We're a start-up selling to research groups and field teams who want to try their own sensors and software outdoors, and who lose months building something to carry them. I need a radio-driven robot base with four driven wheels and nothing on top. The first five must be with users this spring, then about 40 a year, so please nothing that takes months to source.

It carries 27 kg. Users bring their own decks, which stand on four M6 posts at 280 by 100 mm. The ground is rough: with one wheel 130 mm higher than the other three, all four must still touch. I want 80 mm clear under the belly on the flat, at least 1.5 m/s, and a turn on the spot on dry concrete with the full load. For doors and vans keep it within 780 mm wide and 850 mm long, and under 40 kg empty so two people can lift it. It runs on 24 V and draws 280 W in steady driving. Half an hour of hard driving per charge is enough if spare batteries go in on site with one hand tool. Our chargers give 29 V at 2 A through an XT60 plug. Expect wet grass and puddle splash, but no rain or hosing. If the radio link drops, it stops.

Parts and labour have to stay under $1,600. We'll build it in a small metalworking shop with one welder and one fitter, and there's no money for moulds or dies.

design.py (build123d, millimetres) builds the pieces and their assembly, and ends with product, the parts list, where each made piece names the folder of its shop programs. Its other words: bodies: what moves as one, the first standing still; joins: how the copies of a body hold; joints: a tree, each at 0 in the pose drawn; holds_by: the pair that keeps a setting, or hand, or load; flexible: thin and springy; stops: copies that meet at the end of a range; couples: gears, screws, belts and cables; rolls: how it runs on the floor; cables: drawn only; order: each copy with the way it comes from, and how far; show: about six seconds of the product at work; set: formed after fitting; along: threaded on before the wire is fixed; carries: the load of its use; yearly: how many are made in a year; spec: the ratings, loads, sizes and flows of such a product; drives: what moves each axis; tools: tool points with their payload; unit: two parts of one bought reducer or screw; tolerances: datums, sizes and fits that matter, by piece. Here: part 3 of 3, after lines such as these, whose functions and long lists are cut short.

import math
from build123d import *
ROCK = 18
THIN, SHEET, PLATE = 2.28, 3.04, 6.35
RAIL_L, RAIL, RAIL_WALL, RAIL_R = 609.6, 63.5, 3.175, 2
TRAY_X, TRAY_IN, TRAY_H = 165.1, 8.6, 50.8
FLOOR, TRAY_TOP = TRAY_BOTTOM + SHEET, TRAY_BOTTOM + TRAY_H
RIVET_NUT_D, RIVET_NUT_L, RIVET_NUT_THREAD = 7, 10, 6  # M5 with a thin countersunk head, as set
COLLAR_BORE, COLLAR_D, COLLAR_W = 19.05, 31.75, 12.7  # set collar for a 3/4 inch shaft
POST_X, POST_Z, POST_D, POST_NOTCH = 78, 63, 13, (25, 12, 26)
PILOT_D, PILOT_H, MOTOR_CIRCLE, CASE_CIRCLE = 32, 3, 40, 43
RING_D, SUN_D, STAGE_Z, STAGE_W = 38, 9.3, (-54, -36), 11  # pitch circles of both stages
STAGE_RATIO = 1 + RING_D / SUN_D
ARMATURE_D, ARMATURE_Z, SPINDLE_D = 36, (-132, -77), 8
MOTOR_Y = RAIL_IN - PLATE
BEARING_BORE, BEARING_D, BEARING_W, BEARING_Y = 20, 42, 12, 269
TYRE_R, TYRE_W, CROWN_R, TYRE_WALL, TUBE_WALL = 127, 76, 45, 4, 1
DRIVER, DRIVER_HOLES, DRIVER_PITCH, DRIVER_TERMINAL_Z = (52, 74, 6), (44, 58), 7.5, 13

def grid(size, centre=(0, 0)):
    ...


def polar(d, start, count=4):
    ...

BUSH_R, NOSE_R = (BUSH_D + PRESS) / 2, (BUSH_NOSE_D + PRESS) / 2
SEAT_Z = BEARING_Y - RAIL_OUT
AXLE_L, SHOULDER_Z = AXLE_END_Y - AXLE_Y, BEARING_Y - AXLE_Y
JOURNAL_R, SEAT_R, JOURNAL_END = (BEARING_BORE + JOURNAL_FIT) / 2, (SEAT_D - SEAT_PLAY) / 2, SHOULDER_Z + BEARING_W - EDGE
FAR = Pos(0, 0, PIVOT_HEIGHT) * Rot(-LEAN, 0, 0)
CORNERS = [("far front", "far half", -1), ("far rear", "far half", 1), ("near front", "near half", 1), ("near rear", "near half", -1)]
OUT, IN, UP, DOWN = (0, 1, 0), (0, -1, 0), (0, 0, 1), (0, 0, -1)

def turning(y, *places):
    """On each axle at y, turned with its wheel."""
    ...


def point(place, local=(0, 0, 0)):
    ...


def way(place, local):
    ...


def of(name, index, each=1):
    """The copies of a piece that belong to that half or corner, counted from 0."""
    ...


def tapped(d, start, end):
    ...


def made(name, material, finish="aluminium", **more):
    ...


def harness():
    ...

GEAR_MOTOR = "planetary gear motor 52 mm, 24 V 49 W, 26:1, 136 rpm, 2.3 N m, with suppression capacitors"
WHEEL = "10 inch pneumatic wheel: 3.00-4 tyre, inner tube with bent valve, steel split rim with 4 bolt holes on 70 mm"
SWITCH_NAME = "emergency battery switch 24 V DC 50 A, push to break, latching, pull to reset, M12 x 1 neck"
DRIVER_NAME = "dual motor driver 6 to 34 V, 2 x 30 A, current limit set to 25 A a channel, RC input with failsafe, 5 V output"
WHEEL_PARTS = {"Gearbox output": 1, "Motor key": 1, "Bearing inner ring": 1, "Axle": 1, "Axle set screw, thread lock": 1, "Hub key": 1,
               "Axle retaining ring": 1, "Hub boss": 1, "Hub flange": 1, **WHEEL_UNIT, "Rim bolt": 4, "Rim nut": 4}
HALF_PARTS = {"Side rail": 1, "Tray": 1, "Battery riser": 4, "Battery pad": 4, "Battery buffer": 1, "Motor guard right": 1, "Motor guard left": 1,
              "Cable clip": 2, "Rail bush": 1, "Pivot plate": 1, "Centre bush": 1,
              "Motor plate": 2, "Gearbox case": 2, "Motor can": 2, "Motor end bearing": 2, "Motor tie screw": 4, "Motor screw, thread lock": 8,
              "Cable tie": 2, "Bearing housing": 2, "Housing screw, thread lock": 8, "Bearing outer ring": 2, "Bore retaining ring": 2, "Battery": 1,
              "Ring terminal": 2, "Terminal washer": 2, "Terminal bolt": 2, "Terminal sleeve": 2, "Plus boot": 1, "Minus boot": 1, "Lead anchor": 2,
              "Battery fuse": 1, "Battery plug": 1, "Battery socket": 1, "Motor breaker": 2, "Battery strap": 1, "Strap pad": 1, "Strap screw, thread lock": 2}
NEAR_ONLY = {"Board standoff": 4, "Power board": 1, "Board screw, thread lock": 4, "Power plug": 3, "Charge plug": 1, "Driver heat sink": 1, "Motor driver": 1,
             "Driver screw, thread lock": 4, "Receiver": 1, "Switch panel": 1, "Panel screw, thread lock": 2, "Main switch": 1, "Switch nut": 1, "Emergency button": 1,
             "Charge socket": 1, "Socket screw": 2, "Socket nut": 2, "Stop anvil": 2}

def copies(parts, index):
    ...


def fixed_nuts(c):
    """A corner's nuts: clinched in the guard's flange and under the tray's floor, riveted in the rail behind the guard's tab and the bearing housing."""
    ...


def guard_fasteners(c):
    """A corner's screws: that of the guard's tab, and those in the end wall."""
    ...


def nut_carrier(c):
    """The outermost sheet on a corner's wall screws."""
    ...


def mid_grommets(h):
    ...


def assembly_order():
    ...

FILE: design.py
def joins():
    pairs = [("Travel stop", "Stop pad", "glue"), ("Tray", "Side rail", "weld"), ("Pivot plate", "Tray", "weld"), ("Rail bush", "Side rail", "press"),
             ("Centre bush", "Pivot plate", "press"), ("Stop dowel", "Stop block", "press"), ("Battery buffer", "Side rail", "glue"),
             ("Strap pad", "Battery strap", "glue"), ("Battery fuse", "Battery", "glue"), ("Battery plug", "Battery socket", "press"),
             ("Plus boot", "Battery", "press"), ("Minus boot", "Battery", "press")]  # the boots are stretched over the posts
    out = [[f"{a}-{h}", f"{b}-{h}", kind] for h in (1, 2) for a, b, kind in pairs]
    out += [[copy, "Tray-1", "weld"] for copy in of("Stop block", 0, 2)] + [[copy, "Tray-2", "weld"] for copy in of("Stop anvil", 0, 2)]
    for c in range(4):
        tray, rail, (wall, floor, tab, housing) = f"Tray-{c // 2 + 1}", f"Side rail-{c // 2 + 1}", fixed_nuts(c)
        pairs = [("Hub flange", "Hub boss", "weld"), ("Axle", "Bearing inner ring", "press"), ("Terminal sleeve", "Ring terminal", "press"),
                 ("Cable tie", "Motor can", "tie"), ("Bore retaining ring", "Bearing housing", "snap"), ("Axle retaining ring", "Axle", "snap")]
        out += [[f"{a}-{c + 1}", f"{b}-{c + 1}", kind] for a, b, kind in pairs]
        for riser, pad in zip(of("Battery riser", c, 2), of("Battery pad", c, 2)):
            out += [[riser, tray, "weld"], [pad, riser, "glue"]]
        out += [[f"Cable clip-{c + 1}", tray, "glue"], [f"Motor breaker-{c + 1}", tray, "glue"], [f"Lead anchor-{c + 1}", f"Battery-{c // 2 + 1}", "glue"]]
        # Clinch nuts and standoffs: the sheet flows into an undercut that isn't drawn
        out += [[copy, nut_carrier(c), "press"] for copy in wall] + [[copy, tray, "press"] for copy in floor] + [[copy, rail, "crimp"] for copy in tab + housing]
    out += [[f"Grommet-{k + 1}", f"Tray-{h}", "snap"] for k, h in enumerate((1, 1, 2, 1, 1, 2, 2))]
    out += [[copy, "Tray-2", "press"] for copy in of("Board standoff", 0, 4)] + [["Receiver-1", "Tray-2", "glue"], ["Emergency button-1", "Main switch-1", "glue"]]
    # Only the sockets are soldered to the board; the plugs, drawn in one with them, pull off
    return out + [[copy, "Power board-1", "solder"] for copy in of("Power plug", 0, 3) + ["Charge plug-1"]]


PIVOT_AXIS = way(FAR, OUT)
SPINNERS = {"wheel": WHEEL_PARTS, "first stage": {"Gearbox first stage": 1}, "armature": {"Motor armature": 1}}
WHEELS = [f"{corner} wheel" for corner, _, _ in CORNERS]
PAYLOAD_KG = 27


def drive(to, rock, seconds):
    """All four wheels run while the pivot goes to that angle."""
    return {"move": {"roll": to, WHEELS[3]: round(math.degrees(to / TYRE_R)), "centre pivot": rock}, "seconds": seconds}


product = {
    "name": "Four-wheel-drive centre-pivot robot base",
    "yearly": 40,
    "pieces": {
        **made("Side rail", "aluminium 6061-T6"),
        **made("Tray", "aluminium 5052-H32"),
        **made("Battery riser", "aluminium 6061-T6"),
        **made("Battery pad", "rubber EPDM", "black rubber"),
        **made("Strap pad", "foam", "black foam"),
        **made("Battery buffer", "foam", "black foam"),
        **made("Battery strap", "aluminium 5052-H32"),
        **made("Motor guard right", "aluminium 5052-H32"),
        **made("Motor guard left", "aluminium 5052-H32"),
        **made("Switch panel", "aluminium 5052-H32"),
        **made("Pivot shaft", "alloy steel 42CrMo4", "steel"),
        **made("Rail bush", "phosphor bronze", "bronze"),
        **made("Centre bush", "phosphor bronze", "bronze"),
        **made("Pivot plate", "aluminium 6061-T6"),
        **made("Thrust washer", "acetal (POM)", "black plastic"),
        **made("Travel stop", "structural steel S355", "zinc steel"),
        **made("Stop block", "aluminium 6061-T6"),
        **made("Stop anvil", "aluminium 6061-T6"),
        **made("Stop pad", "rubber EPDM", "dark grey rubber"),
        **made("Motor plate", "aluminium 6061-T6"),
        **made("Bearing housing", "aluminium 6061-T6"),
        **made("Axle", "steel C45", "blackened steel"),
        **made("Hub boss", "mild steel S235", "black paint"),
        **made("Hub flange", "mild steel S235", "black paint"),
        **made("Power board", "FR4", "green"),
        "Rim half": {"bought": WHEEL, "material": "steel DC01", "finish": "black paint"},
        "Rim plate": {"bought": WHEEL, "material": "steel DC01", "finish": "black paint"},
        "Tyre": {"bought": WHEEL, "material": "rubber", "finish": "black rubber", "grams": 640},
        "Inner tube": {"bought": WHEEL, "material": "rubber", "finish": "black rubber", "grams": 130},
        "Gearbox case": {"bought": GEAR_MOTOR, "finish": "steel", "grams": 450,
                         "threads": [tapped(5, (x, y, 0), (x, y, -10)) for x, y in polar(MOTOR_CIRCLE, 45)]},
        "Gearbox first stage": {"bought": GEAR_MOTOR, "finish": "steel", "grams": 70},
        "Gearbox output": {"bought": GEAR_MOTOR, "finish": "steel", "grams": 110},
        "Motor can": {"bought": GEAR_MOTOR, "finish": "black paint", "grams": 500},
        "Motor armature": {"bought": GEAR_MOTOR, "finish": "steel", "grams": 360},
        "Motor end bearing": {"bought": GEAR_MOTOR, "finish": "steel", "grams": 4},
        "Motor tie screw": {"bought": GEAR_MOTOR, "finish": "zinc steel", "grams": 0.6},
        "Motor key": {"bought": "parallel key DIN 6885 A 4 x 4 x 16", "material": "steel C45", "finish": "steel"},
        "Hub key": {"bought": "parallel key DIN 6885 A 6 x 6 x 22", "material": "steel C45", "finish": "steel"},
        "Bearing inner ring": {"bought": "BEARING 6004"},
        "Bearing outer ring": {"bought": "BEARING 6004"},
        "Bore retaining ring": {"bought": "circlip DIN 472 42 x 1.75", "material": "spring steel", "finish": "blackened steel", "flexible": True},
        "Axle retaining ring": {"bought": "circlip DIN 471 19 x 1.2", "material": "spring steel", "finish": "blackened steel"},
        "Shaft collar": {"bought": "set collar, 3/4 inch bore", "material": "mild steel S235", "finish": "zinc steel",
                         "threads": [tapped(6, (COLLAR_D / 2, 0, COLLAR_W / 2), (COLLAR_BORE / 2, 0, COLLAR_W / 2))]},
        "Cable tie": {"bought": "cable tie 3.6 x 200", "material": "PA6", "finish": "white plastic", "flexible": True},
        "Cable clip": {"bought": "self-adhesive cable clip 22 x 14", "material": "PA6", "finish": "white plastic"},
        "Lead anchor": {"bought": "self-adhesive tie mount 13 x 13 with cable tie", "material": "PA6", "finish": "black plastic"},
        "Grommet": {"bought": "rubber grommet for a 13 mm hole in 3 mm sheet", "material": "rubber EPDM", "finish": "black rubber"},
        "Battery": {"bought": "sealed lead-acid battery 12 V 18 Ah", "material": "ABS", "finish": "#1b1d22 plastic", "grams": 5100,
                    "threads": [tapped(5, (end * POST_X, 0, POST_Z), (end * POST_X, 10, POST_Z)) for end in (-1, 1)]},
        "Ring terminal": {"bought": "crimp ring terminal M5, 12 AWG", "material": "copper", "finish": "tin", "grams": 3},
        "Terminal sleeve": {"bought": "heat-shrink tube 9/3, glue lined", "material": "LDPE", "finish": "black plastic"},
        "Battery fuse": {"bought": "sealed in-line blade fuse holder, 12 AWG, with 40 A 32 V fuse and adhesive pad", "finish": "black plastic", "grams": 20},
        "Motor breaker": {"bought": "sealed in-line blade holder with self-resetting thermal circuit breaker 5 A 28 V and adhesive pad",
                          "finish": "black plastic", "grams": 20},
        "Battery plug": {"bought": "XT60 cable plug, 60 A", "finish": "#d9731e plastic", "grams": 4},
        "Battery socket": {"bought": "XT60 socket with mounting ears, 60 A", "finish": "#d9731e plastic", "grams": 6},
        "Rivet nut": {"bought": "knurled rivet nut M5, thin countersunk head, for a 3 mm wall", "material": "cold-heading steel C10C", "finish": "zinc steel",
                      "set": True, "threads": [tapped(5, (0, 0, RIVET_NUT_THREAD - RIVET_NUT_L), (0, 0, -RIVET_NUT_L))]},
        "Plus boot": {"bought": "battery terminal boot, red", "material": "rubber", "finish": "#b5182b rubber"},
        "Minus boot": {"bought": "battery terminal boot, black", "material": "rubber", "finish": "black rubber"},
        "Power plug": {"bought": "XT60 board socket with its plug, 60 A", "finish": "#d9731e plastic", "grams": 7},
        "Charge plug": {"bought": "XT30 board socket with its plug, 30 A", "finish": "#d9731e plastic", "grams": 2},
        "Motor driver": {"bought": DRIVER_NAME, "finish": "#16202c plastic", "grams": 45},
        "Driver heat sink": {"bought": DRIVER_NAME, "material": "aluminium 6061-T6", "finish": "aluminium", "grams": 60,
                             "threads": [tapped(3, (x, y, 0), (x, y, DRIVER[2])) for x, y in grid(DRIVER_HOLES)]},
        "Receiver": {"bought": "2.4 GHz radio receiver 5 V with failsafe and adhesive pad", "material": "ABS", "finish": "black plastic", "grams": 8},
        "Barrier strip": {"bought": "barrier terminal strip, 2 way, 40 A", "finish": "black plastic", "grams": 25},
        "Emergency button": {"bought": SWITCH_NAME, "finish": "#b5182b plastic", "grams": 20},
        "Main switch": {"bought": SWITCH_NAME, "finish": "black plastic", "grams": 130,
                        "threads": [{**tapped(12, (0, 0, 0), (0, 0, 10)), "male": True}]},
        "Charge socket": {"bought": "XT60E panel socket, 60 A", "finish": "#c2501e plastic", "grams": 6},
        **{name: {"bought": standard, "finish": "zinc steel"} for standard, names in {
            "ISO4762 M5x16": ["Motor screw, thread lock", "Housing screw, thread lock"], "ISO7380 M6x25": ["Stop screw"],
            "ISO7380 M5x12": ["Guard screw, thread lock", "Panel screw, thread lock", "Strap screw, thread lock"],
            "ISO7380 M3x12": ["Strip screw"], "ISO7380 M3x10": ["Socket screw"], "ISO7380 M3x8": ["Board screw, thread lock", "Driver screw, thread lock"],
            "ISO4017 M8x25": ["Rim bolt"], "ISO4017 M5x8": ["Terminal bolt"],
            "ISO4026 M4x5": ["Axle set screw, thread lock"], "ISO4026 M6x6": ["Collar set screw, thread lock"],
            "ISO7040 M8": ["Rim nut"], "ISO7040 M6": ["Stop nut"], "ISO10511 M3": ["Strip nut", "Socket nut"], "ISO4035 M12x1": ["Switch nut"],
            "DIN137 M5": ["Terminal washer"], "ISO2338 6x14": ["Stop dowel"],
            "CLINCH M5": ["Clinch nut"], "STANDOFF M3x10": ["Board standoff"]}.items() for name in names},
    },
    "bodies": {
        "far half": ["Side rail-1"],  # with the shaft and its collars, though these float in both halves' bushes
        "near half": [*copies(HALF_PARTS, 1), *copies(NEAR_ONLY, 0), "Grommet-3", *mid_grommets(1), *of("Socket screw", 2, 2), *of("Socket nut", 2, 2),
                      *[copy for group in (*fixed_nuts(2), *fixed_nuts(3), *guard_fasteners(2), guard_fasteners(3)[0]) for copy in group]],
        **{f"{corner} {kind}": copies(parts, c) for c, (corner, _, _) in enumerate(CORNERS) for kind, parts in SPINNERS.items()},
    },
    "joins": joins(),
    "joints": [
        {"name": "centre pivot", "type": "hinge", "on": "far half", "moves": "near half", "at": point(FAR), "axis": PIVOT_AXIS,
         "range": [0, 2 * ROCK], "holds_by": "load"},
        *[{"name": f"{corner} {kind}", "type": "hinge", "on": half, "moves": f"{corner} {kind}", "at": point(place), "axis": PIVOT_AXIS}
          for kind, y in zip(SPINNERS, (BEARING_Y + BEARING_W / 2, MOTOR_Y + STAGE_Z[0], MOTOR_Y + ARMATURE_Z[1]))
          for (corner, half, _), place in zip(CORNERS, turning(y))],
    ],
    "stops": [{"joint": "centre pivot", "at": 0, "between": ["Stop anvil-1", "Stop pad-2"]},
              {"joint": "centre pivot", "at": 2 * ROCK, "between": ["Stop anvil-2", "Stop pad-1"]}],
    "couples": [{"follows": f"{corner} {fast}", "drive": f"{corner} {slow}", "ratio": STAGE_RATIO, "between": of(sun, c) + of(planets, c), "unit": True}
                for c, (corner, _, _) in enumerate(CORNERS)
                for fast, slow, sun, planets in (("first stage", "wheel", "Gearbox first stage", "Gearbox output"),
                                                 ("armature", "first stage", "Motor armature", "Gearbox first stage"))],
    # A motor gives 1 N m at the wheel for each ampere over 0.6, and would stall at 21 A and 20 N m.
    # The driver's limit of 25 A a pair holds each to the 12 N m that the gearbox allows; one that jams alone takes more until its breaker opens.
    "drives": [{"joint": wheel, "by": of("Motor can", c) + of("Motor armature", c), "rated": 2.3, "peak": 12, "speed": 816} for c, wheel in enumerate(WHEELS)],
    "rolls": {"along": [1, 0, 0], "wheels": [[wheel, f"Tyre-{c + 1}"] for c, wheel in enumerate(WHEELS[:3])]},
    # Each 12 V 18 Ah battery has a 40 A fuse at its minus post and a plug of its own, so one fuse lies in the series link and one in the return.
    # 24 V rail, 12 A rated and 50 A for seconds, all in 12 AWG: the two battery sockets in series, power board, main switch, driver.
    # Near motors, 2.9 A rated and 12.5 A peak each: the driver's first channel, limited to 25 A, and a 16 AWG pair to each.
    # Far motors, the same: its second channel, a 12 AWG pair over the pivot to the barrier strip, and a 16 AWG pair from there to each.
    # Each motor's red wire has a 5 A thermal breaker, which lets a turn pass and opens within some ten seconds of a stall.
    # The four wires that cross the pivot are fine-stranded and sleeved, each in a free arch between two grommets.
    # 5 V rail, 0.1 A: from the driver to the receiver, in the servo ribbon that brings both channels' signals back.
    # Charging, 29 V 2 A: panel socket, 16 AWG pair, 5 A fuse, to the batteries' side of the switch.
    # A 40 A diode across the switch lets the motors' braking current back into the batteries when it is off.
    # The main switch is the emergency button, and cuts all drives. Without a radio signal the driver stops and brakes them; they have no brakes or encoders of their own.
    "cables": harness(),
    "order": assembly_order(),
    "show": [drive(-700, 0, 1.8), drive(-900, 2 * ROCK, 1.2), drive(-200, 2 * ROCK, 1.8), drive(0, 0, 1.2)],
    # The payload lies on both rails, or on a deck that is bolted to the far tray.
    "carries": [{"on": on, "newtons": round(PAYLOAD_KG * 9.81)} for on in (["Side rail-1", "Side rail-2"], ["Tray-1"])],
    "tools": [{"on": "Tray-1", "at": point(FAR, (0, TRAY_IN + SHEET / 2, TRAY_TOP)), "payload_kg": PAYLOAD_KG}],
    "tolerances": {
        "Side rail": {"features": [{"at": [0, side * (RAIL - RAIL_WALL) / 2, 0], "size": "H7"} for side in (-1, 1)]},
        "Pivot plate": {"features": [{"at": [0, 0, PLATE / 2], "size": "H7"}]},
        "Rail bush": {"features": [{"at": [BUSH_R, 0, 3], "size": "js7"}, {"at": [NOSE_R, 0, RAIL - 3], "size": "js7"}]},
        "Centre bush": {"features": [{"at": [NOSE_R, 0, 3], "size": "js7"}]},
        "Bearing housing": {"features": [{"at": [BEARING_D / 2, 0, SEAT_Z + BEARING_W / 2], "size": "H7"}]},
        "Axle": {"features": [{"at": [JOURNAL_R, 0, SHOULDER_Z + BEARING_W / 2], "size": "js6"}]},  # 0.01 over size, so close to k6 for the 6004
    },
    "spec": {"grams": 33000, "volts": 24, "watts": 280, "use": "outdoor",
             "loads": [{"joint": "centre pivot", "newton_metres": 72}]},  # on its stop, laden, standing on two wheels across the diagonal
}
